We sell office paper guillotines, and users cut off the line because they cannot see where the blade will land. We need a battery-powered line laser, as an accessory, that shows the cut on the paper.

1. Volume: 3,000 a year.
2. Seat: it sits on a flat face of the machine with two plain blind holes, 4.1 mm in diameter, 8 mm deep and 61 mm apart. From the hole centres the face runs 5 mm to the front and 42 mm to the rear. Sideways it runs 8 mm beyond the far hole and 34 mm beyond the near one.
3. Cutting edge: it runs forward, square to the line of holes, 37.5 mm beyond the near hole. Past the end of the seat, nothing may hang lower than 7 mm above seat level, or the blade's clamp will hit it.
4. Line: red, on a table 20 mm below the seat, from 60 mm to 500 mm in front of the holes.
5. Accuracy: within 1 mm of the cutting edge over that length, and it must stay there. Allow at least 5 degrees of aim each way in plan and 10 degrees each way in roll, set once with ordinary hexagon keys.
6. Safety: laser class 2 to IEC 60825-1 (1 mW at most), with a warning label.
7. Power: cells sold in any shop, changed without tools. At least 20 hours of light per set, without marked fading, at 10 to 40 °C.
8. Fitting: no bolts and no changes to the machine; it lifts off by hand. A level finger push of 5 N on the switch must not tip it.
9. Mass: 250 g at most with cells, so that it ships in the guillotine's accessory tray.
10. Size: at most 125 mm long, 60 mm deep and 40 mm high above the seat.
11. Cost: aim for 18 euros ex works, with tooling spread over three years.

**Design reasoning**

**1. What the seat and table demand of the beam**

The light has to leave from above the cutting edge, 37.5 mm beyond the near hole, but the seat stops at 34 mm. So the laser overhangs. I put its front face 14.2 mm above the seat and 15 mm behind the line of holes, which is 34.2 mm above the table.
- The far end of the line, at 500 mm, lies atan(34.2/515) = 3.8° below level. The near end, at 60 mm, lies atan(34.2/75) = 24.5° below.
- The middle of that range is about 14°, so the module is tilted down 15°.
- 1 mm at 500 mm is 0.11°. Aim therefore needs a firm clamp.

**2. A base that holds itself down**

Bolts are ruled out, so weight must do the work.
- A plastic plate of the same size would weigh about 18 g and the unit 66 g. A push of about 1 N along the switch's travel would tip it.
- A mild steel plate of 100 × 40 × 5 mm weighs 154 g after drilling. With 23 g of cells and about 25 g of other parts, the unit comes to about 200 g.
- An 8 mm plate would weigh about 245 g after drilling and bring the unit to over 290 g, past the limit.

The plate is a length of stock flat bar with every hole made from above, which serves the cost aim. It ends 33 mm beyond the near hole, inside the seat.

Two steel pins, 4.05 mm over their plating, enter the machine's holes. Pins of 4 mm would let the line stray by 1.6 mm at 500 mm. They stand out 6 mm. Of this, 5 mm is parallel, so that they jam in their holes before the unit tips, and the rest is tapered for easy entry. Their tails are peened into countersinks on top.

Two round pins of this size would allow the pitch to be off by only 0.05 mm. The far pin therefore has four flats, which leave it a narrow land at front and rear, and the pitch may be off by 0.15 mm.

**3. Aiming in two separate steps**

A ball mount would set swing, roll and tilt at once, and each correction would disturb the others. I separate them and fix the tilt. Roll still turns the line a little on the table, so it is set first; swing then leaves the roll alone.
- **Swing:** the bracket turns about an M4 screw. A 5 mm peg under its foot moves in a 7.2 mm hole, 10.3 mm from the pivot. The 1.1 mm of play gives 6.1° each way. An 8.5 mm hole would give 9.7° and let the bracket swing into the way of the blade's clamp.
- **Swing lock:** at 0.8 N m the screw clamps with about 0.8/(0.2 × 0.004) = 1,000 N. Friction under the foot holds about 0.15 × 1,000 × 4 = 600 N mm. The 5 N push on the switch, 14.6 mm from the pivot, brings 73 N mm.
- **Roll:** the round module turns in a 9 mm bore with 0.1 mm of clearance, and its collar rests on a step. An M4 set screw locks it. The screw bears on a 15° slope of the module's waist, which lies level when the module is tilted, so the screw presses squarely and does not roll the module.

**4. One moulding for module, switch and pivot**

The module's brass body is at battery plus, because the diode's can is. A metal bracket would put the plate and the guillotine at plus too. The bracket is therefore moulded in PA6-GF30. The clamp's 1,000 N press on it with about 10 N/mm² under the 12 mm washer, and even damp it bears about 100. It has a 2.5 mm foot, two gussets, a hollow tower for the switch and a side block for the module. The block's underside is 8.5 mm above the seat.

The bore is milled and reamed after moulding. Even 0.5° of draft over the 10.2 mm to the step would open it by 0.18 mm, more than the whole clearance.

**5. Making a line from a dot**

- A 650 nm diode with a monitor photodiode sits in the brass body. A 5 mm collimating lens rides in a carrier on an M7 × 0.5 thread, so one turn moves the focus 0.5 mm. A spring takes up the thread's play until glue locks it.
- In front, a moulded acrylic lens with ribs of 0.7 mm radius at 0.8 mm pitch spreads the beam. At a rib's edge the surface slopes 34.8°, and the light bends by asin(1.49 × 0.571) − 34.8° = 23.5°. The fan is 47° wide.
- The fan reaches from 38.5° below level to 8.5° above. The near end of the line falls 34.2/tan 38.5° − 15 = 28 mm in front of the holes.

**6. Light that neither fades nor exceeds class 2**

A plain resistor would let the light follow cell voltage and temperature. The driver compares the monitor's current with a trimmer's setting and holds the light to it. A second loop limits the current to about 30 mA. Each unit is set to 0.9 mW at the window, through a hole that resin then closes.

**7. Cells and contacts**

The diode needs 2.2 V, so the supply is 3 V.
- A CR2032 coin cell gives 3 V by itself but holds about 220 mAh. At the diode's rated 20 mA that is 11 hours, too short.
- Two LR03 cells in series hold about 1,000 mAh. If two thirds of that is usable, even 30 mA gives 22 hours.

The cells snap under curled lips in an open polypropylene holder. Conical springs press them against eyelet heads. Teeth in the holder's lead notch pinch the 1.3 mm leads to 1.1 mm, which keeps a tug off the solder.

**Making, at 3,000 a year**

- Base plate: saw, drill, countersink, tap, tumble, zinc plate.
- Pins: turn from soft steel rod, mill the far one's flats, plate, peen.
- Holder, bracket and line lens: injection mould. Only these shapes justify moulds.
- Solder tags: stamp, as 6,000 are needed. Series link: cut by laser, with no die to pay for.
- Module body, front cap and lens carrier: turn from free-cutting brass bar.
- Focus spring: coil from stainless wire. Driver: a 7 × 6.3 mm FR4 board with surface-mount parts.
- Labels: die-cut film.
- Bought: diode, collimating lens, trimmer, switch, cells, contact springs, eyelets, screws, washer, leads, sleeving and potting resin.

**Assembly**

1. Peen the pins into the plate, in a jig that sets their pitch and turns the far one's lands to front and rear.
2. Solder the holder leads to the tags. Clinch tags, link and springs into the holder with the eyelets, and press the leads between the teeth.
3. Screw the holder to the plate.
4. Solder diode, trimmer and leads to the driver board, and bond the diode into the body.
5. Glue the collimating lens into the carrier. Put the spring into the body, screw the carrier in over it, focus, and glue the thread.
6. Glue the line lens into the cap. Turn the cap on the carrier for the thinnest line, then glue it.
7. Set the light, lacquer the trimmer, fill the rear with resin.
8. Slide the module into the bracket from behind and start the set screw.
9. Fit the bracket with washer and pivot screw.
10. Solder and sleeve the switch, screw it down, splice the black leads.
11. Add both labels and the cells. Align, tighten both screws and measure the light.

**Check against the brief**

1. Volume: met. The processes suit 3,000 a year.
2. Seat: met for the plate, which stays inside it on all sides: it takes 4 mm of the 5 to the front, 36 of the 42 to the rear, 6 of the 8 beyond the far hole and 33 of the 34 beyond the near one. The pins' pitch may be off by 0.15 mm, and the play of their tails in the plate can use up 0.1 mm of that, so the fit of both pins together is to be tested.
3. Blade clearance: met, 8.5 mm against 7 mm. Beyond about 7° of swing one way, a rear corner of the bracket would pass the seat's end only 5 mm up, but the peg's hole stops the swing at 1.1/10.3 rad, or 6.1°.
4. Line: its extent is met, from 28 mm to beyond 500 mm. Brightness on paper is to be tested. The top 8.5° of the fan rises above level and is wasted.
5. Adjustment: met, 6.1° of swing against 5° and free roll against 10°, with 3 mm and 2 mm keys. Whether the clamped nylon holds the setting over years is to be tested. Accuracy: not yet shown at the pins' nominal size, missed at worst. With 0.05 mm of play at each pin, the unit can turn by 0.1/61 rad from one end of the play to the other, which is 0.8 mm at 500 mm. From mid-play it is 0.4 mm. Just 0.01 mm more play at each pin makes the 0.8 mm 0.12/61 × 500 = 1 mm, and more than that misses. The leaflet therefore tells the user to push the unit against the same side of the holes each time, after switching on, as a push on the switch can turn it. The line is to be checked over repeated fittings. The sideways offset of the line cannot be adjusted; it relies on the drilling. Swing can aim its error out at 500 mm, but most of it then stays at 60 mm, where the play adds 0.1 mm, so the tolerances from the pins to the module must be added up before release.
6. Class 2: to be tested in normal use, missed with a failed driver. Each unit is set to 0.9 mW and measured, but the limit must also hold from 10 to 40 °C and with a failed part in the driver. If the monitor's loop fails, 30 mA flows through a diode that gives 5 mW at 20 mA. A separate cut-off, perhaps on a longer board, must switch the diode off when the monitor's current is missing or too high. Its circuit, and the room for it in the module, have still to be worked out; it is not in the model that follows, and it holds up the release. The warning triangle is fitted, and so is the explanatory label that the standard also asks for. That one measures 50 × 11 mm, lies on the plate behind the holder, and gives the class, the warning not to stare into the beam, the greatest output, the wavelength and the standard with its date.
7. Cells: met, standard and changed by hand. Life is estimated at 22 hours or more, to be tested. Steadiness over voltage and temperature is to be tested.
8. Fitting: met, no bolts. Tipping: missed on weight alone. The centre of mass is about 48 mm from the plate's end and the knob's top 31 mm up, so 1.97 × 48/31 = 3 N along the switch's travel tips it. Across the plate the lever is only about 20 mm, and 1.3 N does. Beyond that it relies on the pins, which jam in their holes as the unit starts to rock. Across the plate, with the pins 36 mm from its rear edge, 0.011 × (5 − 36 × 0.011) = 0.05 mm, their play, so they should jam at 0.011 rad, or 0.6°. Along the switch's travel only the round near pin jams, as much as 67 mm from the plate's end: 0.012 × (5 − 67 × 0.012) = 0.05 mm, so at 0.7°. With only 3 mm parallel it would take up at most 3²/(4 × 67) = 0.03 mm of play and slip out. The hold against 5 N is to be tested, and so is lifting off by hand, as the pins also bind when the unit is lifted askew.
9. Mass: met, about 200 g against 250 g.
10. Size: met. Length is 110 mm, or 112 mm at full swing, against 125 mm. Depth is about 49 mm against 60 mm and height about 34 mm against 40 mm, both set by the leads.
11. Cost: not costed. Parts, labour and the tooling's share, spread over 9,000 units, have still to be priced against the 18 euros. A stock cell holder and laser module would probably cost less; making them gives us the lead grip and control of the light setting.

Other trade-offs:
- The set screw has only about 3 mm of plastic thread, so it is tightened to 0.2 N m.
- The 3 mm sleeves shrink to 1 mm and do not grip the 1 mm module leads.
- The slanted bore needs machining that a precise angled core pin could save.

design.py (build123d, millimetres) builds the pieces and their assembly, and ends with product, the parts list, where each made piece names the folder of its shop programs. Its other words: bodies: what moves as one, the first standing still; joins: how the copies of a body hold; joints: a tree, each at 0 in the pose drawn; after: joints that move first; holds_by: the pair that keeps a setting, or hand, or load; flexible: thin and springy; stops: copies that meet at the end of a range; cables: drawn only; order: each copy with the way it comes from, and how far; show: about six seconds of the product at work; stands: false if it is held, hung or bolted down; mounted: what a wall, door or bench holds; set: formed after fitting; comes_out: pulls right out; part_of: the larger machine; in_place: wound, tied or threaded where it sits; yearly: how many are made in a year; spec: the ratings, loads, sizes and flows of such a product. Part 1 of 2:

FILE: design.py
"""Battery line laser for a paper guillotine."""
from math import asin, degrees, radians, sqrt, tan

from build123d import *


# Base plate, from bright flat bar, and its pins
PLATE_L, PLATE_W, PLATE_T, PLATE_EDGE = 100, 40, 5, 0.3
PIN_PITCH, PIN_Y, SINK_D, SINK_ANGLE = 61, 4, 6, 120
PIN_D, PIN_L, PIN_TIP_D, PIN_TAPER, PIN_TIP_R = 4.05, 6, 2.4, 40, 0.3  # over the plating; the holes are 4.1
PEEN_D, PEEN_R, DIMPLE_D = 3.6, 0.5, 1.4
TAIL_D, TAIL_HOLE = 2.4, 2.5
FLATS_X, FLATS_Y = 1.6, 2.5  # where the planes of the far pin's four flats meet
NOTICE_L, NOTICE_W, NOTICE_Y = 50, 11, 32.5  # the explanatory label, behind the holder

# Screws
PIVOT_D, WASHER_D, WASHER_T, SET_D, SWITCH_SCREW_D = 4, 12, 1, 4, 2.2
PIVOT_L, WASHER_HOLE, SET_L, SET_TIP_R, SWITCH_SCREW_L = 8, 4.3, 5, 2.8, 6.5
HOLDER_SCREW_D, HOLDER_SCREW_L, HOLDER_SCREW_HEAD, HOLDER_SCREW_HOLE = 2, 6, 4.5, 2.4
THREAD_PITCH = {2: 0.4, 4: 0.7}

# Holder
HOLDER_X, HOLDER_Y = 36.5, 13.8
HOLDER_L, HOLDER_W, HOLDER_H, HOLDER_R, END_WALL, SIDE_H = 53, 24.2, 12.8, 4.5, 1.8, 7.7
BAY_D, BAY_Y, BAY_Z = 10.6, 5.8, 7  # each bay takes an IEC LR03 cell, 10.5 x 44.5 at most
CELL_D, CELL_L, CELL_R, NUB_D, NUB_L = 10.3, 44.3, 0.5, 3.7, 1.2
BEAD_Z, BEAD_R, BEAD_DEPTH = 2.6, 1.5, 0.2  # the crimp of the cell's can
LIP_X, LIP_L, LIP_H, LIP_R, LIP_REACH = 15.5, 15, 10.8, 2.8, 1.1
RECESS_D, RECESS_DEPTH = 7, 0.6
BARRIER_H, BARRIER_L, BARRIER_LAND = 10.2, 4, 0.8  # a rib between the two contacts of each end
NOTCH_W, NOTCH_H, NOTCH_L = 6, 2.5, 3.8  # lets the leads out
TOOTH_AT, TOOTH_T, LINK_GAP = 1.1, 0.8, 1.2  # teeth in the notch pinch the leads; the link passes behind its rib
FLOOR, DIVIDER_L, DIVIDER_T, DIVIDER_H = 1.2, 22, 1.1, 8  # a cell snaps in between divider and lips
SADDLE_PITCH, SADDLE_L, SADDLE_W, SADDLE_H = 32, 7, 16, 1.8  # they carry the cells and take the screws

# Contacts
EYELET_D, EYELET_WALL, PETALS, PETAL_W, PETAL_R = 1.6, 0.25, 4, 1.5, 0.9
EYELET_HOLE, EYELET_HEAD_D, EYELET_HEAD_T = 1.7, 2.7, 0.8  # the head is a plus contact, or clamps a spring's eye
TAG_T, TAG_D, LINK_W = 0.3, 7, 1.5
TAG_TAIL, TAG_TAIL_W, TAG_ANGLE = 5.3, 3, 132  # the tails point apart, each keyed between floor and side wall
SPRING_D, SPRING_TIP_D, SPRING_WIRE, SPRING_COILS = 7, 3.8, 0.5, 3  # the small end bears on the LR03's 4.3 flat
SPRING_FREE, SPRING_PRESS = 7, 0.2  # 5.4 N on the cell, into which it is drawn a little

# Bracket, measured from the middle of the foot of its wall
BRACKET_X, BRACKET_Y = 87, 25
BRACKET_W, BRACKET_H, BRACKET_BACK = 24, 20, 11
FOOT_L, FOOT_T, FOOT_R = 15.5, 2.5, 3
GUSSET_T, GUSSET_L, GUSSET_H, GUSSET_LAND = 1.8, 7.7, 16.4, 0.3
PIVOT_X, PIVOT_Y, PEG_X, PEG_BORE = 3, -8.2, -7.3, 2
WALL, PIVOT_HOLE = 2, 4.2
PEG_D, PEG_L, PEG_HOLE = 5, 2, 7.2  # a hollow peg in a wider hole limits the swing and spares the leads
BLOCK_END, BLOCK_Z, NOSE_Z, NOSE_R, SET_Y = 23.3, 3.5, 16.6, 1, 4.2
BEVEL_X, BEVEL_LOW, BEVEL_HIGH, BEVEL_R, POCKET_L = 20.8, 3.5, 6.2, 6, 13.5
BOSS_D, BOSS_L, PILOT_D, PILOT_L, CORING_H = 4.4, 8, 1.85, 6.7, 3
LABEL_SIDE, LABEL_T, LABEL_R, LABEL_Z = 16, 0.1, 0.3, 9

# Draft angles, and the radii of edges and inside corners
DRAFT, HOLDER_DRAFT, SHUT_OFF, EDGE_R, ROOT_R = 1, 0.5, 3, 0.3, 0.5

# Slide switch
SWITCH_Y, SWITCH_L, SWITCH_W = 6.4, 12.8, 6.6
EAR_L, EAR_W, EAR_T, EAR_PITCH = 21.5, 5.4, 0.5, 18
KNOB_L, KNOB_W, KNOB_H, KNOB_R, GROOVES, GROOVE_SPAN, GROOVE_W, STROKE = 4, 3.6, 6, 3, 6, 60, 0.3, 2.4
SWITCH_H, TERMINALS, TERMINAL_W, TERMINAL_L, TERMINAL_PITCH = 5.5, 3, 2, 3, 4

# Laser module; places ending in _AT are measured back from the cap's face
TILT, MODULE_X, MODULE_Y, MODULE_Z, BLOCK_AT = 15, 17.5, -6, 9.2, 5.3
BORE_D, MODULE_D, MODULE_EDGE, CAP_LIP, WINDOW_D = 9, 8.9, 0.3, 0.8, 5.7
RIBS, RIB_PITCH, RIB_R, RIB_H, RIB_FIELD_D = 7, 0.8, 0.7, 0.3, 5.5  # a fan of 47 degrees
CAP_L, CAP_BORE, LINE_LENS_D, LINE_LENS_T, GATE_FLAT = 5.6, 6.5, 6.4, 1.2, 3
MODULE_L, SHOULDER_AT, CAN_HOLE, REAR_BORE_AT, REAR_BORE = 20, 11, 3.7, 14.7, 7.5  # a solid web under the set screw
WAIST_AT, WAIST_L, WAIST_DEPTH = 11, 3.4, 0.4  # its front slope lies level, so the set screw bears on its own axis
COLLAR_AT, COLLAR_L, COLLAR_D, COLLAR_BORE = 15.5, 3.5, 9.4, 9.6  # the collar rests on a step in the bracket's bore
FOCUS_D, FOCUS_PITCH, FOCUS_DEPTH = 7, 0.5, 4.6  # M7 x 0.5; the focus has 0.5 of travel each way
CARRIER_AT, CARRIER_L, APERTURE_D, SLOT_W, SLOT_DEPTH = 2.7, 5.8, 2.7, 1, 0.4
SPIGOT_D, SPIGOT_L = 6.45, 3.4  # the cap turns freely on this end of the carrier until it is glued
LENS_AT, LENS_SEAT_D, LENS_D, LENS_T, DOME_D, LENS_SAG = 6.2, 5, 4.95, 1.5, 2.5, 0.4
FOCUS_SPRING_D, FOCUS_WIRE, FOCUS_COILS, FOCUS_FREE = 4.7, 0.4, 3, 5.5
DIODE_AT, DIODE_SEAT_D, FLANGE_D, FLANGE_T, CAN_D, CAN_L = 12, 5.65, 5.6, 1.2, 3.55, 2.3  # TO-56 can
BRIM_D, BRIM_T = 4.4, 0.5  # the welded brim of the TO-56 can, at its largest
RELIEF_D, RELIEF_AT = 4.6, 11.4  # clears that brim, so that the diode seats on its flange
CAN_WINDOW_D, CAN_WALL, LEG_D, LEG_L, LEG_X = 1.6, 0.2, 0.45, 2, 0.71
DIODE_TURN = -45  # lays the long axis of its oval beam in the fan
BOARD_AT, BOARD_L, BOARD_W, BOARD_T, BOARD_CORNER = 13.3, 6.3, 7, 0.8, 1.4
WIRE_PAD_X, WIRE_PAD_Y, LEAD_HOLE, CHIPS_W, CHIPS_H = 2, 1.5, 0.7, 6, 1.3
TRIMMER_Y, TRIMMER_W, TRIMMER_L, TRIMMER_H, TRIM_HOLE = 4.1, 3.8, 3, 1.2, 2.5  # set through a hole in the collar
CLOSURE_AT, LEAD_Y = 16, -2.3

# Leads, their sleeves, and the points that they pass
HOLDER_LEAD_D, MODULE_LEAD_D, SLEEVE_D, SLEEVE_L = 1.3, 1, 2.3, 6
SLEEVE_AT, SLEEVE_WAY = Vector(74.5, 42.5, 37.5), Vector(0.8, -0.6, 0)
RED_TO_SWITCH = [(64.5, 12.5, 11.8), (66, 16, 11.7), (64.5, 24, 12), (63.5, 29.5, 14), (64, 34, 15.5), (67.5, 39, 16.5)]
RED_TO_MODULE = [(81.5, 37.5, 26), (79.5, 38, 29.5), (80.5, 40, 32), (83.5, 41, 33.5), (92, 42.5, 32.5),
                 (100, 43, 28), (103, 41.5, 27.5)]
BLACK_TO_SLEEVE = [(65.5, 15, 13), (67, 18, 13.5), (68.5, 22.5, 15.5), (70.5, 33, 23.5), (73, 42, 32), (74, 43.5, 36)]
BLACK_TO_MODULE = [(82.5, 38, 38), (86, 39, 38.5), (88.5, 42, 39), (89, 46, 39.5), (87, 48, 38.5),
                   (85, 48, 35.5), (85.5, 47, 31), (88, 45, 28)]
RED_TO_LUG, RED_FROM_LUG = [(80, 39, 15), (86, 34, 16)], [(91, 34, 17), (90, 37, 20.5)]
BLACK_BEHIND = [(91.5, 43.5, 26.5), (99, 42, 26)]
LUG_SLEEVE_W = 3


def lean(height, angle=DRAFT):
    """How far a face at that angle moves sideways over that height."""
    return height * tan(radians(angle))


DECK = PIN_L + PLATE_T
PIN_CONE = lean((PIN_D - PIN_TIP_D) / 2, 90 - PIN_TAPER)
PIN_PLACES = [(HOLDER_X + side * PIN_PITCH / 2, PIN_Y) for side in (-1, 1)]
HOLDER_SCREW_PLACES = [(HOLDER_X + side * SADDLE_PITCH / 2, HOLDER_Y) for side in (-1, 1)]
PIVOT_PLACE, PEG_PLACE = [(BRACKET_X + x, BRACKET_Y + PIVOT_Y) for x in (PIVOT_X, PEG_X)]
SWING = 2 * degrees(asin((PEG_HOLE - PEG_D) / 4 / (PIVOT_X - PEG_X)))
BAY_END = HOLDER_L / 2 - END_WALL
CONTACT_X = BAY_END - TAG_T - EYELET_HEAD_T
SPRING_L = CONTACT_X + BAY_END - TAG_T - CELL_L
TOP_BACK, BLOCK_BACK = [BRACKET_BACK - lean(z, SHUT_OFF) for z in (BRACKET_H, BLOCK_Z)]
BEAM = Location((MODULE_X, MODULE_Y, MODULE_Z), (TILT - 90, 0, 0))
SET_TIP_Z = (BEAM * Pos(0, -MODULE_D / 2, WAIST_AT)).position.Z
BODY_L = MODULE_L - CAP_L
FOCUS_CORE = FOCUS_D - FOCUS_PITCH
FOCUS_SPRING_L = SHOULDER_AT - LENS_AT - LENS_T
TRIMMER_AT = BOARD_AT + TRIMMER_Y
WAIST_D, END_D = MODULE_D - 2 * WAIST_DEPTH, MODULE_D - 2 * MODULE_EDGE
# The module body's outside between its ends, and its rear bore: (diameter, place)
BODY_STEPS = [(MODULE_D, WAIST_AT), (WAIST_D, WAIST_AT + lean(WAIST_DEPTH, 90 - TILT)), (WAIST_D, WAIST_AT + WAIST_L - WAIST_DEPTH),
              (MODULE_D, WAIST_AT + WAIST_L), (MODULE_D, COLLAR_AT), (COLLAR_D, COLLAR_AT)]
REAR_STEPS = [(REAR_BORE, MODULE_L), (REAR_BORE, REAR_BORE_AT), (DIODE_SEAT_D, REAR_BORE_AT - (REAR_BORE - DIODE_SEAT_D) / 2),
              (DIODE_SEAT_D, DIODE_AT), (RELIEF_D, DIODE_AT), (RELIEF_D, RELIEF_AT)]

UP, DOWN = (Align.CENTER, Align.CENTER, Align.MIN), (Align.CENTER, Align.CENTER, Align.MAX)
STANDING = (Align.CENTER, Align.MIN)


def make_base_plate():
    with BuildPart() as plate:
        with BuildSketch(Plane.YZ):
            RectangleRounded(PLATE_W, PLATE_T, PLATE_EDGE, align=Align.MIN)
        extrude(amount=PLATE_L)
        with Locations((0, 0, PLATE_T)):
            with Locations(*PIN_PLACES):
                CounterSinkHole(TAIL_HOLE / 2, SINK_D / 2, counter_sink_angle=SINK_ANGLE)
            with Locations(PIVOT_PLACE):
                Hole(PIVOT_D / 2)  # tapped M4
            with Locations(*HOLDER_SCREW_PLACES):
                Hole(HOLDER_SCREW_D / 2)  # tapped M2
            with Locations(PEG_PLACE):
                Hole(PEG_HOLE / 2)
    return plate.part


def pin_blank(tail):
    """The pin before it is peened, with a plain tail of that length."""
    with BuildPart() as pin:
        with BuildSketch(Plane.XZ):
            Polygon((0, -PIN_L), (PIN_TIP_D / 2, -PIN_L), (PIN_D / 2, PIN_CONE - PIN_L), (PIN_D / 2, 0), (0, 0), align=None)
        revolve(axis=Axis.Z)
        fillet(pin.edges().sort_by(Axis.Z)[0], PIN_TIP_R)
        Cylinder(TAIL_D / 2, tail, align=UP)
    return pin.part


def make_locating_pin():
    neck, rim = [PLATE_T - lean((SINK_D - d) / 2, 90 - SINK_ANGLE / 2) for d in (TAIL_D, PEEN_D)]
    with BuildPart() as pin:
        add(pin_blank(neck))
        with BuildSketch(Plane.XZ) as head:
            Polygon((0, neck), (TAIL_D / 2, neck), (PEEN_D / 2, rim), (PEEN_D / 2, PLATE_T),
                    (DIMPLE_D / 2, PLATE_T), (0, PLATE_T - DIMPLE_D / 3), align=None)
            fillet(head.vertices().group_by(Axis.X)[-1].sort_by(Axis.Y)[-1], PEEN_R)
        revolve(axis=Axis.Z)
    return pin.part


def make_flatted_pin():
    """The far pin: it keeps a narrow land at front and rear, so that it locates the unit but leaves the pitch free."""
    with BuildPart() as pin:
        add(make_locating_pin())
        with BuildSketch():
            Circle(PIN_D)
            Polygon((FLATS_X, 0), (0, FLATS_Y), (-FLATS_X, 0), (0, -FLATS_Y), mode=Mode.SUBTRACT)
        extrude(amount=-PIN_L, mode=Mode.SUBTRACT)
    return pin.part


def lip_windows():
    """The room under the four lips, open through the floor so that the mould can form them."""
    wall = BAY_Y + BAY_D / 2
    tip = (wall - LIP_REACH, BAY_Z + sqrt(LIP_REACH * (BAY_D - LIP_REACH)))
    with BuildPart() as windows:
        with BuildSketch(Plane.YZ.offset(LIP_X)):
            with BuildLine():
                Polyline(tip, (tip[0] - lean(tip[1], SHUT_OFF), 0), (wall + lean(BAY_Z, HOLDER_DRAFT), 0), (wall, BAY_Z))
                RadiusArc(tip, (wall, BAY_Z), BAY_D / 2)
            make_face()
        extrude(amount=LIP_L / 2, both=True)
        draft(windows.faces().filter_by(Axis.X), Plane.XY.offset(LIP_H), SHUT_OFF)
        mirror(about=Plane.YZ)
        mirror(about=Plane.XZ)
    return windows.part


def lead_notch():
    """Each lead is pressed up into a narrowing slot between the barrier's foot and a tooth."""
    tooth_l = NOTCH_W - TOOTH_T - 2 * HOLDER_LEAD_D
    with BuildPart() as notch:
        with BuildSketch(Pos(HOLDER_L / 2, 0)):
            Rectangle(2 * NOTCH_L, NOTCH_W)
            with Locations((TOOTH_T / 2 - TOOTH_AT - NOTCH_L / 2, 0)):
                Rectangle(NOTCH_L, TOOTH_T, mode=Mode.SUBTRACT)
            with Locations((-TOOTH_AT, 0)), GridLocations(0, NOTCH_W, 1, 2):
                Rectangle(TOOTH_T, tooth_l, mode=Mode.SUBTRACT)
        extrude(amount=NOTCH_H)
        draft(notch.faces().filter_by(Axis.Z, reverse=True), Plane.XY, SHUT_OFF)
    return notch.part


def contact_barrier(gap):
    """It stands that far from the end wall, or runs into it, and slopes down to the divider's height where a cell passes it."""
    with BuildPart() as barrier:
        with BuildSketch(Pos(BAY_END - (BARRIER_L + gap) / 2, 0, FLOOR)):
            Rectangle(BARRIER_L - gap, DIVIDER_T)
        extrude(amount=BARRIER_H - gap - FLOOR, taper=HOLDER_DRAFT)
        chamfer(barrier.faces().sort_by(Axis.Z)[-1].edges().sort_by(Axis.X)[0], BARRIER_L - gap - BARRIER_LAND)
    return barrier.part


def eyelet_seats():
    """The two recesses and holes of one end wall."""
    with BuildPart() as seats:
        with Locations(*[Plane.YZ * Pos(y, BAY_Z, HOLDER_L / 2 - RECESS_DEPTH) for y in (-BAY_Y, BAY_Y)]):
            Cone((RECESS_D - RECESS_DEPTH) / 2, RECESS_D / 2, RECESS_DEPTH, align=UP)
            Cylinder(EYELET_HOLE / 2, END_WALL, align=DOWN)
    return seats.part


def make_holder():
    curl = HOLDER_W / 2 - lean(BAY_Z, HOLDER_DRAFT) - BAY_Y
    inside, seats = 2 * BAY_Y + BAY_D, eyelet_seats()
    barriers = [contact_barrier(-EDGE_R), Rot(0, 0, 180) * contact_barrier(LINK_GAP)]
    with BuildPart() as holder:
        # trough, its sides curled over the cells
        with BuildSketch(Plane.YZ) as trough:
            Trapezoid(HOLDER_W, BAY_Z + curl, 90 - HOLDER_DRAFT, align=STANDING)
            fillet(trough.vertices().group_by(Axis.Y)[-1], curl)
            with Locations((0, BAY_Z)):
                SlotCenterToCenter(2 * BAY_Y, BAY_D, mode=Mode.SUBTRACT)
                Trapezoid(inside, BAY_Z - FLOOR, 90 - HOLDER_DRAFT, rotation=180, align=STANDING, mode=Mode.SUBTRACT)
                Rectangle(inside - 2 * LIP_REACH, HOLDER_H, align=STANDING, mode=Mode.SUBTRACT)
            fillet(trough.vertices().filter_by_position(Axis.Y, -FLOOR, 2 * FLOOR), ROOT_R)
        extrude(amount=BAY_END + END_WALL / 2, both=True)
        # the sides stand only as four lips above the cells' middle
        with BuildSketch(Plane.XZ) as lips:
            with Locations((-LIP_X, SIDE_H), (LIP_X, SIDE_H)):
                Trapezoid(LIP_L, LIP_H - SIDE_H, 90 - SHUT_OFF, align=STANDING)
            fillet(lips.vertices().group_by(Axis.Y)[-1], LIP_R)
            Rectangle(HOLDER_L, SIDE_H, align=STANDING)
        extrude(amount=HOLDER_W, both=True, mode=Mode.INTERSECT)
        with BuildPart() as ends:
            with BuildSketch(Plane.YZ.offset(BAY_END)) as end:
                Trapezoid(HOLDER_W, HOLDER_H, 90 - HOLDER_DRAFT, align=STANDING)
                fillet(end.vertices().group_by(Axis.Y)[-1], HOLDER_R)
                fillet(end.vertices().group_by(Axis.Y)[0], ROOT_R)
            extrude(amount=END_WALL - lean(BAY_Z, HOLDER_DRAFT))
            draft(ends.faces().filter_by(Axis.X), Plane.XY.offset(BAY_Z), HOLDER_DRAFT)
            fillet(ends.faces().sort_by(Axis.X)[-1].edges(), EDGE_R)
            mirror(about=Plane.YZ)
        # divider and saddles on the floor
        with BuildSketch(Plane.XY.offset(FLOOR)):
            Rectangle(DIVIDER_L, DIVIDER_T)
        extrude(amount=DIVIDER_H - FLOOR, taper=HOLDER_DRAFT)
        floor = holder.faces().filter_by(Axis.Z).sort_by(Axis.Z)[1]
        fillet([*floor.inner_wires()[0].edges(), *floor.outer_wire().edges().filter_by(Axis.Y)], EDGE_R)
        with BuildSketch(Plane.XY.offset(FLOOR)), GridLocations(SADDLE_PITCH, 0, 2, 1):
            Rectangle(SADDLE_L, SADDLE_W)
        extrude(amount=SADDLE_H - FLOOR, taper=45)
        with Locations((0, 0, SADDLE_H)), GridLocations(SADDLE_PITCH, 0, 2, 1):
            CounterSinkHole(HOLDER_SCREW_HOLE / 2, HOLDER_SCREW_HEAD / 2, counter_sink_angle=90)
        add(barriers)
        add([lip_windows(), lead_notch()], mode=Mode.SUBTRACT)
        with PolarLocations(0, 2):
            add(seats, mode=Mode.SUBTRACT)
    return holder.part

def make_solder_tag():
    """The lead is soldered flat on the tail, on the side away from the wall."""
    with BuildPart() as tag:
        with BuildSketch() as outline:
            Circle(TAG_D / 2)
            SlotCenterPoint((TAG_TAIL / 2, 0), (TAG_TAIL, 0), TAG_TAIL_W)
            fillet(outline.vertices().filter_by_position(Axis.X, 0, TAG_D / 2), ROOT_R)
            Circle(EYELET_HOLE / 2, mode=Mode.SUBTRACT)
        extrude(amount=TAG_T)
    return tag.part


def make_series_link():
    with BuildPart() as link:
        with BuildSketch() as outline:
            Rectangle(2 * BAY_Y, LINK_W)
            with PolarLocations(BAY_Y, 2):
                Circle(TAG_D / 2)
                Circle(EYELET_HOLE / 2, mode=Mode.SUBTRACT)
            fillet(outline.vertices().filter_by_position(Axis.X, -BAY_Y, BAY_Y), ROOT_R)
        extrude(amount=TAG_T)
    return link.part


def make_eyelet(clamped=TAG_T):
    """As clinched: the head bears at z = 0, and the split end curls back onto the wall."""
    grip, bore = clamped + END_WALL - RECESS_DEPTH, EYELET_D / 2 - EYELET_WALL
    with BuildPart() as eyelet:
        with BuildSketch(Plane.XZ), Locations((bore + PETAL_R, grip)):
            Circle(PETAL_R)
            Circle(PETAL_R - EYELET_WALL, mode=Mode.SUBTRACT)
        revolve(axis=Axis.Z)
        with BuildSketch(Plane.XY.offset(grip)), PolarLocations(EYELET_D, PETALS, start_angle=45):
            Rectangle(2 * EYELET_D, PETAL_W)
        extrude(amount=2 * PETAL_R, mode=Mode.INTERSECT)
        Cylinder(EYELET_D / 2, grip, align=UP)
        Cylinder(EYELET_HEAD_D / 2, EYELET_HEAD_T, align=DOWN)
        with Locations((0, 0, grip)):
            Cylinder(bore, grip + EYELET_HEAD_T, align=DOWN, mode=Mode.SUBTRACT)
    return eyelet.part


def make_spring_eyelet():
    return make_eyelet(TAG_T + SPRING_WIRE)


def tube(outside, bore, length):
    with BuildPart() as piece:
        Cylinder(outside / 2, length, align=UP)
        Hole(bore / 2)
    return piece.part

def make_contact_spring(per_turn=12):
    """As fitted. The wire starts as an eye round the eyelet, runs out to the base, winds up the cone and ends flat."""
    eye, base, tip = (EYELET_HOLE + SPRING_WIRE) / 2, (SPRING_D - SPRING_WIRE) / 2, (SPRING_TIP_D - SPRING_WIRE) / 2
    low, high = SPRING_WIRE / 2, SPRING_L + SPRING_PRESS - SPRING_WIRE / 2
    points = [Vector(eye, 0, low)]
    for turns, radius, z in ((0.75, eye, low), (0.5, base, low), (0.25, base, low), (SPRING_COILS, tip, high), (0.5, tip, high)):
        start, count = points[-1], round(turns * per_turn)
        points += [start + (Vector(radius, 0, z) - start) * k / count for k in range(1, count + 1)]
    with BuildPart() as spring:
        with BuildLine():
            wire = Spline([point.rotate(Axis.Z, 360 * k / per_turn) for k, point in enumerate(points)])
        with BuildSketch(wire ^ 0):
            Circle(SPRING_WIRE / 2)
        sweep(is_frenet=True)
    return spring.part


def make_cell():
    with BuildPart() as cell:
        Cylinder(CELL_D / 2, CELL_L - NUB_L, align=UP)
        fillet(cell.edges().filter_by(GeomType.CIRCLE), CELL_R)
        Cylinder(NUB_D / 2, CELL_L, align=UP)
        with Locations((0, 0, BEAD_Z)):
            Torus(CELL_D / 2 + BEAD_R - BEAD_DEPTH, BEAD_R, mode=Mode.SUBTRACT)
    return cell.part


def block_face(z):
    """The y of the side block's front face, which is square to the beam, at that height."""
    middle = (BEAM * Pos(0, 0, BLOCK_AT)).position
    return middle.Y - lean(z - middle.Z, TILT)


def foot_and_tower():
    """The side under the block is drafted toward the core, the others toward the cavity."""
    with BuildPart() as stand:
        with BuildSketch(Plane.YZ):
            Polygon((-FOOT_L, 0), (BRACKET_BACK, 0), (TOP_BACK, BRACKET_H), (lean(BRACKET_H), BRACKET_H), (lean(GUSSET_H), GUSSET_H),
                    (-GUSSET_LAND, GUSSET_H), (-GUSSET_L, FOOT_T), (lean(FOOT_T) - FOOT_L, FOOT_T), align=None)
        extrude(amount=BRACKET_W / 2, both=True)
        draft(stand.faces().sort_by(Axis.X)[0], Plane.XY, DRAFT)
        draft(stand.faces().sort_by(Axis.X)[-1], Plane.XY.offset(BRACKET_H), -DRAFT)
        fillet(stand.edges().filter_by(Axis.X).filter_by_position(Axis.Y, -GUSSET_L - 1, 0), ROOT_R)
        fillet(stand.faces().sort_by(Axis.Y)[0].edges().sort_by(SortBy.LENGTH)[:2], FOOT_R)
        toe = stand.faces().sort_by(Axis.Y)[0].edges().sort_by(Axis.Z)[-1]
        top = stand.faces().sort_by(Axis.Z)[-1].edges()
        fillet([toe, top.sort_by(Axis.X)[0], top.sort_by(Axis.Y)[0]], EDGE_R)
        with BuildPart(mode=Mode.SUBTRACT) as between_gussets:
            with Locations((0, lean(FOOT_T) - FOOT_L / 2, FOOT_T)):
                Box(BRACKET_W - 2 * GUSSET_T, FOOT_L, BRACKET_H, align=UP)
            draft(between_gussets.faces().filter_by(Axis.Z, reverse=True), Plane.XY.offset(FOOT_T), -DRAFT)
            fillet(between_gussets.edges(), ROOT_R)
    return stand.part


def side_block():
    half, inner, outer, front = BRACKET_W / 2, BEVEL_X - MODULE_X, BLOCK_END - MODULE_X, block_face(BLOCK_Z)
    with BuildPart() as block:
        with BuildSketch(Plane.YZ.offset(half)) as side:
            Polygon((front, BLOCK_Z), (BLOCK_BACK, BLOCK_Z), (TOP_BACK, BRACKET_H), (lean(BRACKET_H), BRACKET_H),
                    (block_face(NOSE_Z), NOSE_Z), align=None)
            fillet(side.vertices().sort_by(Axis.X)[:2], NOSE_R)
        extrude(amount=BLOCK_END - half - lean(BRACKET_H - BLOCK_Z))
        draft(block.faces().filter_by(Axis.X), Plane.XY.offset(BRACKET_H), DRAFT)
        # bevel along the beam
        with BuildSketch(BEAM) as bevel:
            Polygon((outer, -BEVEL_LOW), (inner, -BEVEL_HIGH), (inner - NOSE_R, -2 * BEVEL_HIGH), (outer, -2 * BEVEL_HIGH), align=None)
            fillet(bevel.vertices().sort_by(Axis.X)[1], BEVEL_R)
        extrude(amount=MODULE_L, mode=Mode.SUBTRACT)
        rims = block.edges().filter_by_position(Axis.X, BEVEL_X - NOSE_R, BLOCK_END).filter_by_position(Axis.Y, -FOOT_L, TOP_BACK - NOSE_R)
        fillet(rims.filter_by_position(Axis.Z, BLOCK_Z + NOSE_R, 2 * BRACKET_H), ROOT_R)
        # cored out from below
        with BuildPart(mode=Mode.SUBTRACT):
            with BuildSketch(Pos(MODULE_X, (front + BLOCK_BACK) / 2, BLOCK_Z)):
                RectangleRounded(2 * (outer - WALL), BLOCK_BACK - front - 2 * WALL, WALL / 2)
            extrude(amount=CORING_H, taper=DRAFT)
            with Locations(BEAM):
                Cylinder(BORE_D / 2 + WALL, MODULE_L, align=UP, mode=Mode.SUBTRACT)
    return block.part


def tower_room():
    """The hollow under the switch, open below and behind."""
    roof = BRACKET_H - WALL
    with BuildPart() as room:
        with BuildSketch(Plane.YZ):
            Polygon((WALL, 0), (BRACKET_BACK, 0), (BRACKET_BACK - lean(roof, SHUT_OFF), roof), (WALL + lean(roof), roof), align=None)
        extrude(amount=BRACKET_W / 2 - WALL, both=True)
        draft(room.faces().filter_by(Axis.X), Plane.XY, DRAFT)
        fillet(room.faces().sort_by(Axis.Y)[0].edges().filter_by(Axis.X, reverse=True), WALL / 2)
    return room.part


def bracket_moulding():
    with BuildPart() as bracket:
        add([foot_and_tower(), side_block()])
        add(tower_room(), mode=Mode.SUBTRACT)
        # switch seat
        with Locations((0, SWITCH_Y, BRACKET_H)), GridLocations(EAR_PITCH, 0, 2, 1):
            Cone(BOSS_D / 2 - lean(BOSS_L), BOSS_D / 2, BOSS_L, align=DOWN)
            Hole(PILOT_D / 2, PILOT_L)
        with BuildPart(mode=Mode.SUBTRACT) as pocket:
            with Locations((0, WALL + lean(BRACKET_H - WALL) + BRACKET_BACK / 2, BRACKET_H)):
                Box(POCKET_L, BRACKET_BACK, WALL, align=DOWN)
            draft(pocket.faces().filter_by(Axis.X), Plane.XY.offset(BRACKET_H), -DRAFT)
        # pivot and stop peg
        with Locations((PIVOT_X, PIVOT_Y)):
            Hole(PIVOT_HOLE / 2)
        with Locations((PEG_X, PIVOT_Y)):
            Cylinder(PEG_D / 2, PEG_L, align=DOWN)
            Hole(PEG_BORE / 2)
    return bracket.part


def make_bracket():
    with BuildPart() as bracket:
        add(bracket_moulding())
        with Locations(BEAM * Pos(0, 0, MODULE_L)):
            CounterBoreHole(BORE_D / 2, COLLAR_BORE / 2, MODULE_L - COLLAR_AT)
        with Locations((MODULE_X, SET_Y, BRACKET_H)):
            Hole(SET_D / 2, BORE_D)  # tapped M4
    return bracket.part


def make_label():
    with BuildPart() as label:
        with BuildSketch() as outline:
            RegularPolygon(LABEL_SIDE / sqrt(3), 3, rotation=90)
            fillet(outline.vertices(), LABEL_R)
        extrude(amount=LABEL_T)
    return label.part


def make_explanatory_label():
    with BuildPart() as label:
        with BuildSketch():
            RectangleRounded(NOTICE_L, NOTICE_W, LABEL_R)
        extrude(amount=LABEL_T)
    return label.part


def make_switch(play=0.2):
    with BuildPart() as switch:
        with Locations((0, 0, EAR_T)):
            Box(SWITCH_L, SWITCH_W, SWITCH_H + EAR_T, align=DOWN)
        fillet(switch.edges().filter_by(Axis.X).group_by(Axis.Z)[-1], EAR_T)
        with BuildSketch():
            RectangleRounded(EAR_L, EAR_W, EAR_T)
            with GridLocations(EAR_PITCH, 0, 2, 1):
                Circle((SWITCH_SCREW_D + play) / 2, mode=Mode.SUBTRACT)
        extrude(amount=EAR_T)
        Box(KNOB_L + STROKE, KNOB_W + play, SWITCH_H, mode=Mode.SUBTRACT)
        with Locations((0, 0, -SWITCH_H)), GridLocations(TERMINAL_PITCH, 0, TERMINALS, 1):
            Box(EAR_T, TERMINAL_W, TERMINAL_L, align=DOWN)
    return switch.part


def make_switch_slider():
    with BuildPart() as slider:
        with BuildSketch(Plane.XZ), Locations((0, KNOB_H - KNOB_R)):
            Circle(KNOB_R)
            Rectangle(KNOB_L, 2 * KNOB_H, mode=Mode.INTERSECT)
            Rectangle(KNOB_L, KNOB_H - KNOB_R + SWITCH_H / 2, rotation=180, align=STANDING)
            with PolarLocations(KNOB_R, GROOVES, start_angle=90 - GROOVE_SPAN / 2, angular_range=GROOVE_SPAN, endpoint=True):
                Rectangle(GROOVE_W, GROOVE_W, rotation=45, mode=Mode.SUBTRACT)
        extrude(amount=KNOB_W / 2, both=True)
    return slider.part


def make_module_body():
    outline = [(CAN_HOLE, CAP_L), (END_D, CAP_L), (MODULE_D, CAP_L + MODULE_EDGE), *BODY_STEPS,
               (COLLAR_D, COLLAR_AT + COLLAR_L), (END_D, MODULE_L), *REAR_STEPS, (CAN_HOLE, RELIEF_AT)]
    with BuildPart() as body:
        with BuildSketch(Plane.XZ):
            Polygon(*[(d / 2, place - CAP_L) for d, place in outline], align=None)
        revolve(axis=Axis.Z)
        Hole(FOCUS_CORE / 2, SHOULDER_AT - CAP_L)
        Hole(FOCUS_D / 2, FOCUS_DEPTH)
        with Locations(Location((0, COLLAR_D / 2, TRIMMER_AT - CAP_L), (-90, 0, 0))):
            Hole(TRIM_HOLE / 2, TRIM_HOLE)
    return body.part


def make_front_cap():
    with BuildPart() as cap:
        Cylinder(MODULE_D / 2, CAP_L, align=UP)
        chamfer(cap.edges().filter_by(GeomType.CIRCLE), MODULE_EDGE)
        Hole(WINDOW_D / 2)
        with Locations((0, 0, CAP_L)):
            Hole(CAP_BORE / 2, CAP_L - CAP_LIP)
    return cap.part


def make_lens_carrier():
    with BuildPart() as carrier:
        Cylinder(SPIGOT_D / 2, SPIGOT_L, align=UP)
        with Locations((0, 0, CARRIER_L)):
            Cylinder(FOCUS_D / 2, CARRIER_L - SPIGOT_L, align=DOWN)
            chamfer([carrier.edges().sort_by(Axis.Z)[end] for end in (0, -1)], MODULE_EDGE)
            CounterBoreHole(APERTURE_D / 2, LENS_SEAT_D / 2, CARRIER_AT + CARRIER_L - LENS_AT)
        Box(2 * FOCUS_D, SLOT_W, SLOT_DEPTH, align=UP, mode=Mode.SUBTRACT)
    return carrier.part


def make_line_lens():
    """Each rib is a small cylinder lens that fans the beam; the flat on the rim takes the gate."""
    with BuildPart() as lens:
        with BuildSketch(Plane.YZ), Locations((0, RIB_R - RIB_H)), GridLocations(RIB_PITCH, 0, RIBS, 1):
            Circle(RIB_R)
        extrude(amount=RIB_FIELD_D, both=True)
        Cylinder(RIB_FIELD_D / 2, LINE_LENS_T, mode=Mode.INTERSECT)
        Cylinder(LINE_LENS_D / 2, LINE_LENS_T, align=UP)
        split(bisect_by=Plane.YZ.offset(GATE_FLAT), keep=Keep.BOTTOM)
    return lens.part


def make_collimating_lens():
    with BuildPart() as lens:
        with BuildSketch(Plane.XZ):
            with BuildLine():
                Polyline((DOME_D / 2, 0), (LENS_D / 2, 0), (LENS_D / 2, LENS_T), (0, LENS_T), (0, -LENS_SAG))
                TangentArc((0, -LENS_SAG), (DOME_D / 2, 0), tangent=(1, 0))
            make_face()
        revolve(axis=Axis.Z)
    return lens.part


def make_focus_spring():
    return tube(FOCUS_SPRING_D, FOCUS_SPRING_D - 2 * FOCUS_WIRE, FOCUS_SPRING_L)


def make_laser_diode():
    """The cathode and the common leg lie on the board, the monitor's leg under it."""
    with BuildPart() as diode:
        Cylinder(CAN_D / 2, CAN_L, align=DOWN)
        with Locations((0, 0, -CAN_L)):
            Hole(CAN_WINDOW_D / 2, CAN_WALL)
        Cylinder(BRIM_D / 2, BRIM_T, align=DOWN)
        Cylinder(FLANGE_D / 2, FLANGE_T, align=UP)
        with Locations((-LEG_X, -LEG_X), (LEG_X, -LEG_X), (LEG_X, LEG_X)):
            Cylinder(LEG_D / 2, FLANGE_T + LEG_L, align=UP)
    return diode.part


def make_driver_board():
    with BuildPart() as board:
        with BuildSketch() as outline:
            Rectangle(BOARD_W, BOARD_L, align=STANDING)
            chamfer(outline.vertices().group_by(Axis.Y)[0], BOARD_CORNER)
            with Locations((-WIRE_PAD_X, WIRE_PAD_Y), (WIRE_PAD_X, WIRE_PAD_Y)):
                Circle(LEAD_HOLE / 2, mode=Mode.SUBTRACT)
        extrude(amount=BOARD_T)
    return board.part


def make_trimmer():
    with BuildPart() as trimmer:
        Box(TRIMMER_W, TRIMMER_L, TRIMMER_H / 2, align=DOWN)
        Cylinder(TRIMMER_L / 2 - EDGE_R, TRIMMER_H, align=DOWN)
        with Locations((0, 0, -TRIMMER_H)), PolarLocations(0, 2, angular_range=180):
            Box(TRIMMER_W / 2, TRIMMER_L / 6, TRIMMER_H / 2, mode=Mode.SUBTRACT)
    return trimmer.part


def make_rear_closure():
    """Resin that sets round the board's end: it carries the board, anchors both leads and seals the trimming hole."""
    with BuildPart() as closure:
        with Locations(Location((0, 0, TRIMMER_AT - CLOSURE_AT), (-90, 0, 0))):
            Cylinder(TRIM_HOLE / 2, MODULE_D / 2, align=UP)
        Cylinder(REAR_BORE / 2, MODULE_L - CLOSURE_AT, align=UP)
        with Locations((0, LEAD_Y)), GridLocations(2 * WIRE_PAD_X, 0, 2, 1):
            Hole(MODULE_LEAD_D / 2)
        with BuildSketch():
            Rectangle(BOARD_W, BOARD_T)
            Rectangle(CHIPS_W, BOARD_T / 2 + CHIPS_H, rotation=180, align=STANDING)
            Rectangle(TRIMMER_W, BOARD_T / 2 + TRIMMER_H, align=STANDING)
        extrude(amount=BOARD_AT + BOARD_L - CLOSURE_AT, mode=Mode.SUBTRACT)
    return closure.part


def make_splice_sleeve():
    return tube(SLEEVE_D, HOLDER_LEAD_D, SLEEVE_L)


def make_lug_sleeve():
    """As shrunk onto a lug and its lead; it keeps bending off the solder joint."""
    with BuildPart() as sleeve:
        with BuildSketch():
            SlotOverall(LUG_SLEEVE_W, SLEEVE_D, rotation=90)
        extrude(amount=SLEEVE_L)
        Box(EAR_T, TERMINAL_W, TERMINAL_L, align=UP, mode=Mode.SUBTRACT)
        with Locations((0, 0, SLEEVE_L)):
            Hole(HOLDER_LEAD_D / 2, SLEEVE_L - TERMINAL_L / 2)
    return sleeve.part


def make_washer():
    with BuildPart() as washer:
        add(tube(WASHER_D, WASHER_HOLE, WASHER_T))
        chamfer(washer.faces().sort_by(Axis.Z)[-1].outer_wire().edges(), WASHER_T / 5)
    return washer.part


def make_pivot_screw(head_d=7, head_h=4, key=3, socket=2.2):
    with BuildPart() as screw:
        Cylinder(head_d / 2, head_h, align=UP)
        Cylinder(PIVOT_D / 2, PIVOT_L, align=DOWN)
        chamfer([screw.edges().sort_by(Axis.Z)[end] for end in (0, -1)], PIVOT_D / 10)
        with BuildSketch(Plane.XY.offset(head_h)):
            RegularPolygon(key / 2, 6, major_radius=False)
        extrude(amount=-socket, mode=Mode.SUBTRACT)
    return screw.part


def make_set_screw(key=2, socket=2):
    with BuildPart() as screw:
        with Locations((0, 0, SET_TIP_R - SET_L)):
            Sphere(SET_TIP_R)
        Cylinder(SET_D / 2, SET_L, align=DOWN, mode=Mode.INTERSECT)
        Cylinder(SET_D / 2, SET_L - SET_TIP_R, align=DOWN)
        chamfer(screw.faces().sort_by(Axis.Z)[-1].edges(), SET_D / 10)
        with BuildSketch():
            RegularPolygon(key / 2, 6, major_radius=False)
        extrude(amount=-socket, mode=Mode.SUBTRACT)
    return screw.part


def make_switch_screw(head_d=4.2, head_h=1.8, point=1.8):
    with BuildPart() as screw:
        Cylinder(head_d / 2, head_h, align=UP)
        fillet(screw.edges().sort_by(Axis.Z)[-1], head_d / 6)
        Cylinder(SWITCH_SCREW_D / 2, SWITCH_SCREW_L - point, align=DOWN)
        with Locations((0, 0, -SWITCH_SCREW_L)):
            Cone(SWITCH_SCREW_D / 10, SWITCH_SCREW_D / 2, point, align=UP)
        with Locations((0, 0, head_h)), PolarLocations(0, 2, angular_range=180):
            Box(SWITCH_SCREW_D, SWITCH_SCREW_D / 4, head_h, mode=Mode.SUBTRACT)
    return screw.part


def make_holder_screw(key=1.3, socket=0.9):
    with BuildPart() as screw:
        Cone(HOLDER_SCREW_D / 2, HOLDER_SCREW_HEAD / 2, (HOLDER_SCREW_HEAD - HOLDER_SCREW_D) / 2, align=DOWN)
        Cylinder(HOLDER_SCREW_D / 2, HOLDER_SCREW_L, align=DOWN)
        with BuildSketch():
            RegularPolygon(key / 2, 6, major_radius=False)
        extrude(amount=-socket, mode=Mode.SUBTRACT)
    return screw.part


def at(place, x=0, y=0, z=0):
    """A point of that place, in the product's frame."""
    return (place * Pos(x, y, z)).position


def lead(d, colour, **runs):
    """A smooth lead through the points that each body carries."""
    spots = [(body, Vector(point)) for body, points in runs.items() for point in points]
    legs = [Vector(), *((b - a).normalized() for (_, a), (_, b) in zip(spots, spots[1:])), Vector()]
    return {"d": d, "finish": f"{colour} plastic",
            "through": [[*spot, (before + after).normalized()] for spot, before, after in zip(spots, legs, legs[1:])]}

def out_of_holder(side):
    """From the tag on that side along the floor, and out between the notch's teeth."""
    inside, slot = BAY_END - HOLDER_LEAD_D, (TOOTH_T + HOLDER_LEAD_D) / 2
    return [at(HOLDER, x, side * y, FLOOR + HOLDER_LEAD_D / 2)
            for x, y in ((inside, BAY_Y), (inside, NOTCH_W / 3), (BAY_END, slot), (HOLDER_L / 2, slot))]


def from_lug(lug):
    """From the lug's end out through its sleeve."""
    return [at(lug, z=TERMINAL_L), at(lug, z=SLEEVE_L)]


def into_module(side):
    """Through the resin to the board's pad on that side."""
    return [*(at(BODY, side * WIRE_PAD_X, LEAD_Y, z) for z in (MODULE_L + 1, MODULE_L, CLOSURE_AT)),
            at(BOARD, side * WIRE_PAD_X, WIRE_PAD_Y, BOARD_T)]


HOLDER = Pos(HOLDER_X, HOLDER_Y, DECK)
BRACKET = Pos(BRACKET_X, BRACKET_Y, DECK)
SWITCH = BRACKET * Pos(0, SWITCH_Y, BRACKET_H)
# The middle lug and the one that the slider bridges to it when on; z runs down each lug
LUGS = [SWITCH * Location((x, 0, -SWITCH_H), (180, 0, 0)) for x in (0, TERMINAL_PITCH)]
SET_SCREW = BRACKET * Pos(MODULE_X, SET_Y, SET_TIP_Z + SET_L)
MODULE = BRACKET * BEAM
REAR = Plane(MODULE).z_dir
BODY = MODULE * Rot(0, 0, DIODE_TURN)
BOARD = BODY * Location((0, BOARD_T / 2, BOARD_AT), (90, 0, 0))
# Each bay's z runs from its middle toward the cell's plus pole
BAYS = [HOLDER * Rot(0, 0, turn) * Pos(0, -BAY_Y, BAY_Z) * Plane.YZ.location for turn in (0, 180)]
TAGS = [bay * Location((0, 0, z), -TAG_ANGLE) for bay, z in zip(BAYS, (BAY_END - TAG_T, -BAY_END))]

if __name__ == "__main__":
    tag, spring = make_solder_tag(), make_contact_spring()
    eyelet, spring_eyelet = make_eyelet(), make_spring_eyelet()
    cell, holder_screw, switch_screw, lug_sleeve = make_cell(), make_holder_screw(), make_switch_screw(), make_lug_sleeve()
    assembly = Compound(children=[
        Pos(0, 0, PIN_L) * make_base_plate(),  # Base plate-1
        Pos(*PIN_PLACES[1], PIN_L) * make_locating_pin(),  # Locating pin-1
        Pos(*PIN_PLACES[0], PIN_L) * make_flatted_pin(),  # Flatted pin-1
        HOLDER * make_holder(),  # Holder-1
        *[Pos(x, y, DECK + SADDLE_H) * holder_screw for x, y in HOLDER_SCREW_PLACES],  # Holder screw
        *[place * tag for place in TAGS],  # Solder tag
        HOLDER * Pos(-BAY_END, 0, BAY_Z) * Plane.YZ.location * make_series_link(),  # Series link-1
        *[bay * Pos(0, 0, BAY_END - TAG_T) * eyelet for bay in BAYS],  # Eyelet
        *[bay * Rot(0, 180, 0) * Pos(0, 0, BAY_END - TAG_T - SPRING_WIRE) * spring_eyelet for bay in BAYS],  # Spring eyelet
        *[bay * Pos(0, 0, TAG_T - BAY_END) * spring for bay in BAYS],  # Contact spring
        *[bay * Pos(0, 0, CONTACT_X - CELL_L) * cell for bay in BAYS],  # Cell
        BRACKET * make_bracket(),  # Bracket-1
        BRACKET * Location((0, lean(LABEL_Z), LABEL_Z), (90 - DRAFT, 0, 0)) * make_label(),  # Label-1
        Pos(HOLDER_X, NOTICE_Y, DECK) * make_explanatory_label(),  # Explanatory label-1
        Pos(*PIVOT_PLACE, DECK + FOOT_T) * make_washer(),  # Washer-1
        Pos(*PIVOT_PLACE, DECK + FOOT_T + WASHER_T) * make_pivot_screw(),  # Pivot screw-1
        SET_SCREW * make_set_screw(),  # Set screw-1
        SWITCH * make_switch(),  # Switch-1
        SWITCH * Pos(-STROKE / 2, 0, 0) * make_switch_slider(),  # Switch slider-1
        *[SWITCH * Pos(side * EAR_PITCH / 2, 0, EAR_T) * switch_screw for side in (-1, 1)],  # Switch screw
        *[lug * lug_sleeve for lug in LUGS],  # Lug sleeve
        MODULE * make_front_cap(),  # Front cap-1
        MODULE * Pos(0, 0, CAP_LIP) * make_line_lens(),  # Line lens-1
        MODULE * Pos(0, 0, CARRIER_AT) * make_lens_carrier(),  # Lens carrier-1
        MODULE * Pos(0, 0, LENS_AT) * make_collimating_lens(),  # Collimating lens-1
        MODULE * Pos(0, 0, LENS_AT + LENS_T) * make_focus_spring(),  # Focus spring-1
        BODY * Pos(0, 0, CAP_L) * make_module_body(),  # Module body-1
        BODY * Pos(0, 0, DIODE_AT) * make_laser_diode(),  # Laser diode-1
        BOARD * make_driver_board(),  # Driver board-1
        BOARD * Pos(0, TRIMMER_Y) * make_trimmer(),  # Trimmer-1
        BODY * Pos(0, 0, CLOSURE_AT) * make_rear_closure(),  # Rear closure-1
        Plane(SLEEVE_AT, z_dir=SLEEVE_WAY).location * make_splice_sleeve(),  # Splice sleeve-1
    ])

SPLICE = SLEEVE_AT + SLEEVE_WAY * SLEEVE_L / 2
SLIDE_SWITCH = "slide switch SPDT 30 V 0.5 A, solder lugs"
SHRINK_TUBE = "heat-shrink tube 3 mm, 3:1"
CLINCHED = {"material": "brass C260", "finish": "nickel", "set": True}
FOCUS_THREAD = {"male": False, "d": FOCUS_D, "pitch": FOCUS_PITCH, "from": [0, 0, 0]}

product = {
    "name": "Battery line laser for a paper guillotine",
    "yearly": 3000,
    "pieces": {
        "Base plate": {"folder": "base_plate", "material": "mild steel S235", "finish": "zinc steel"},
        "Locating pin": {"folder": "locating_pin", "material": "cold-heading steel C10C", "finish": "zinc steel", "set": True},
        "Flatted pin": {"folder": "flatted_pin", "material": "cold-heading steel C10C", "finish": "zinc steel", "set": True},
        "Holder": {"folder": "holder", "material": "PP", "finish": "black plastic"},
        "Solder tag": {"folder": "solder_tag", "material": "brass C260", "finish": "nickel"},
        "Series link": {"folder": "series_link", "material": "brass C260", "finish": "nickel"},
        "Bracket": {"folder": "bracket", "material": "PA6-GF30", "finish": "#d4d3cf plastic"},
        "Label": {"folder": "label", "material": "PVC", "finish": "#f5b800 plastic"},
        "Explanatory label": {"folder": "explanatory_label", "material": "PVC", "finish": "#f5b800 plastic"},
        "Module body": {"folder": "module_body", "material": "brass C360", "finish": "brass",
                        "threads": [{**FOCUS_THREAD, "to": [0, 0, FOCUS_DEPTH]}]},
        "Front cap": {"folder": "front_cap", "material": "brass C360", "finish": "brass"},
        "Lens carrier": {"folder": "lens_carrier", "material": "brass C360", "finish": "brass",
                         "threads": [{**FOCUS_THREAD, "male": True, "from": [0, 0, SPIGOT_L], "to": [0, 0, CARRIER_L]}]},
        "Line lens": {"folder": "line_lens", "material": "acrylic", "finish": "clear"},
        "Focus spring": {"folder": "focus_spring", "material": "stainless steel 304", "finish": "stainless steel"},
        "Driver board": {"folder": "driver_board", "material": "FR4", "finish": "green plastic"},
        # bought as a paste, not as a shaped plug
        "Rear closure": {"bought": "potting resin, epoxy paste", "material": "epoxy resin", "finish": "black plastic", "grams": 0.15},
        # its can is at plus; it bears 35 mA, and the driver limits at about 30; its monitor gives 0.05 to 0.3 mA at 5 mW
        "Laser diode": {"bought": "red laser diode 650 nm 2.2 V 20 mA, 5 mW, TO-56, with monitor photodiode",
                        "material": "steel", "finish": "gold", "grams": 0.3},
        "Trimmer": {"bought": "trimmer 100k, 3 mm, surface mount", "material": "ceramic", "finish": "white plastic", "grams": 0.03},
        "Collimating lens": {"bought": "collimating lens 5 mm, f 4.4", "material": "acrylic", "finish": "clear", "grams": 0.04},
        "Switch": {"bought": SLIDE_SWITCH, "material": "steel", "finish": "#40282a paint", "grams": 1.5},
        "Switch slider": {"bought": SLIDE_SWITCH, "material": "PA6", "finish": "black plastic", "grams": 0.2},
        "Cell": {"bought": "CELL AAA", "finish": "#f28a1e paint"},
        "Contact spring": {"bought": f"conical battery spring with rivet eye, wire {SPRING_WIRE}, free length {SPRING_FREE}, nickel-plated",
                           "material": "spring steel", "finish": "nickel", "flexible": True},
        "Eyelet": {"bought": "split eyelet 1.6 x 4, head 2.7 x 0.8, nickel-plated brass", **CLINCHED},
        "Spring eyelet": {"bought": "split eyelet 1.6 x 4.5, head 2.7 x 0.8, nickel-plated brass", **CLINCHED},
        "Splice sleeve": {"bought": SHRINK_TUBE, "material": "polyolefin", "finish": "black plastic", "grams": 0.02},
        "Lug sleeve": {"bought": SHRINK_TUBE, "material": "polyolefin", "finish": "black plastic", "grams": 0.02},
        "Washer": {"bought": "wide washer ISO 7093, 4.3 x 12 x 1", "material": "steel", "finish": "zinc steel"},
        "Pivot screw": {"bought": f"ISO4762 M{PIVOT_D}x{PIVOT_L}", "finish": "zinc steel"},
        "Set screw": {"bought": f"oval-point set screw M{SET_D}x{SET_L}, JIS B 1177", "material": "steel", "finish": "blackened steel",
                      "threads": [{"male": True, "d": SET_D, "pitch": THREAD_PITCH[SET_D], "from": [0, 0, 0], "to": [0, 0, -SET_L]}]},
        "Switch screw": {"bought": f"TAPPING {SWITCH_SCREW_D}x{SWITCH_SCREW_L}", "finish": "zinc steel"},
        "Holder screw": {"bought": f"ISO10642 M{HOLDER_SCREW_D}x{HOLDER_SCREW_L}", "finish": "zinc steel"},
    },
    "bodies": {
        "base": [],
        "pivot screw": ["Pivot screw-1"],
        "bracket": ["Bracket-1", "Label-1", "Switch-1", "Switch screw-1", "Switch screw-2", "Lug sleeve-1", "Lug sleeve-2"],
        "slider": ["Switch slider-1"],
        "set screw": ["Set screw-1"],
        "module": ["Module body-1", "Front cap-1", "Line lens-1", "Lens carrier-1", "Collimating lens-1",
                   "Focus spring-1", "Laser diode-1", "Driver board-1", "Trimmer-1", "Rear closure-1"],
    },
    "joins": [
        *[[pin, "Base plate-1", "stake"] for pin in ("Locating pin-1", "Flatted pin-1")],
        *[["Eyelet-1", under, "stake"] for under in ("Solder tag-1", "Holder-1")],
        *[["Eyelet-2", under, "stake"] for under in ("Series link-1", "Holder-1")],
        *[["Spring eyelet-1", under, "stake"] for under in ("Contact spring-1", "Series link-1", "Holder-1")],
        *[["Spring eyelet-2", under, "stake"] for under in ("Contact spring-2", "Solder tag-2", "Holder-1")],
        *[[f"Lug sleeve-{n}", "Switch-1", "crimp"] for n in (1, 2)],  # shrunk on by heat
        *[[f"Cell-{n}", "Holder-1", "snap"] for n in (1, 2)],
        ["Label-1", "Bracket-1", "glue"],
        ["Explanatory label-1", "Base plate-1", "glue"],
        *[["Driver board-1", part, "solder"] for part in ("Laser diode-1", "Trimmer-1")],
        ["Laser diode-1", "Module body-1", "glue"],
        ["Rear closure-1", "Module body-1", "glue"],
        ["Rear closure-1", "Driver board-1", "glue"],
        ["Collimating lens-1", "Lens carrier-1", "glue"],
        ["Lens carrier-1", "Module body-1", "glue"],  # on the thread, once focused
        ["Front cap-1", "Lens carrier-1", "glue"],  # on the spigot; the cap is turned for the thinnest line before the glue sets
        ["Line lens-1", "Front cap-1", "glue"],
    ],
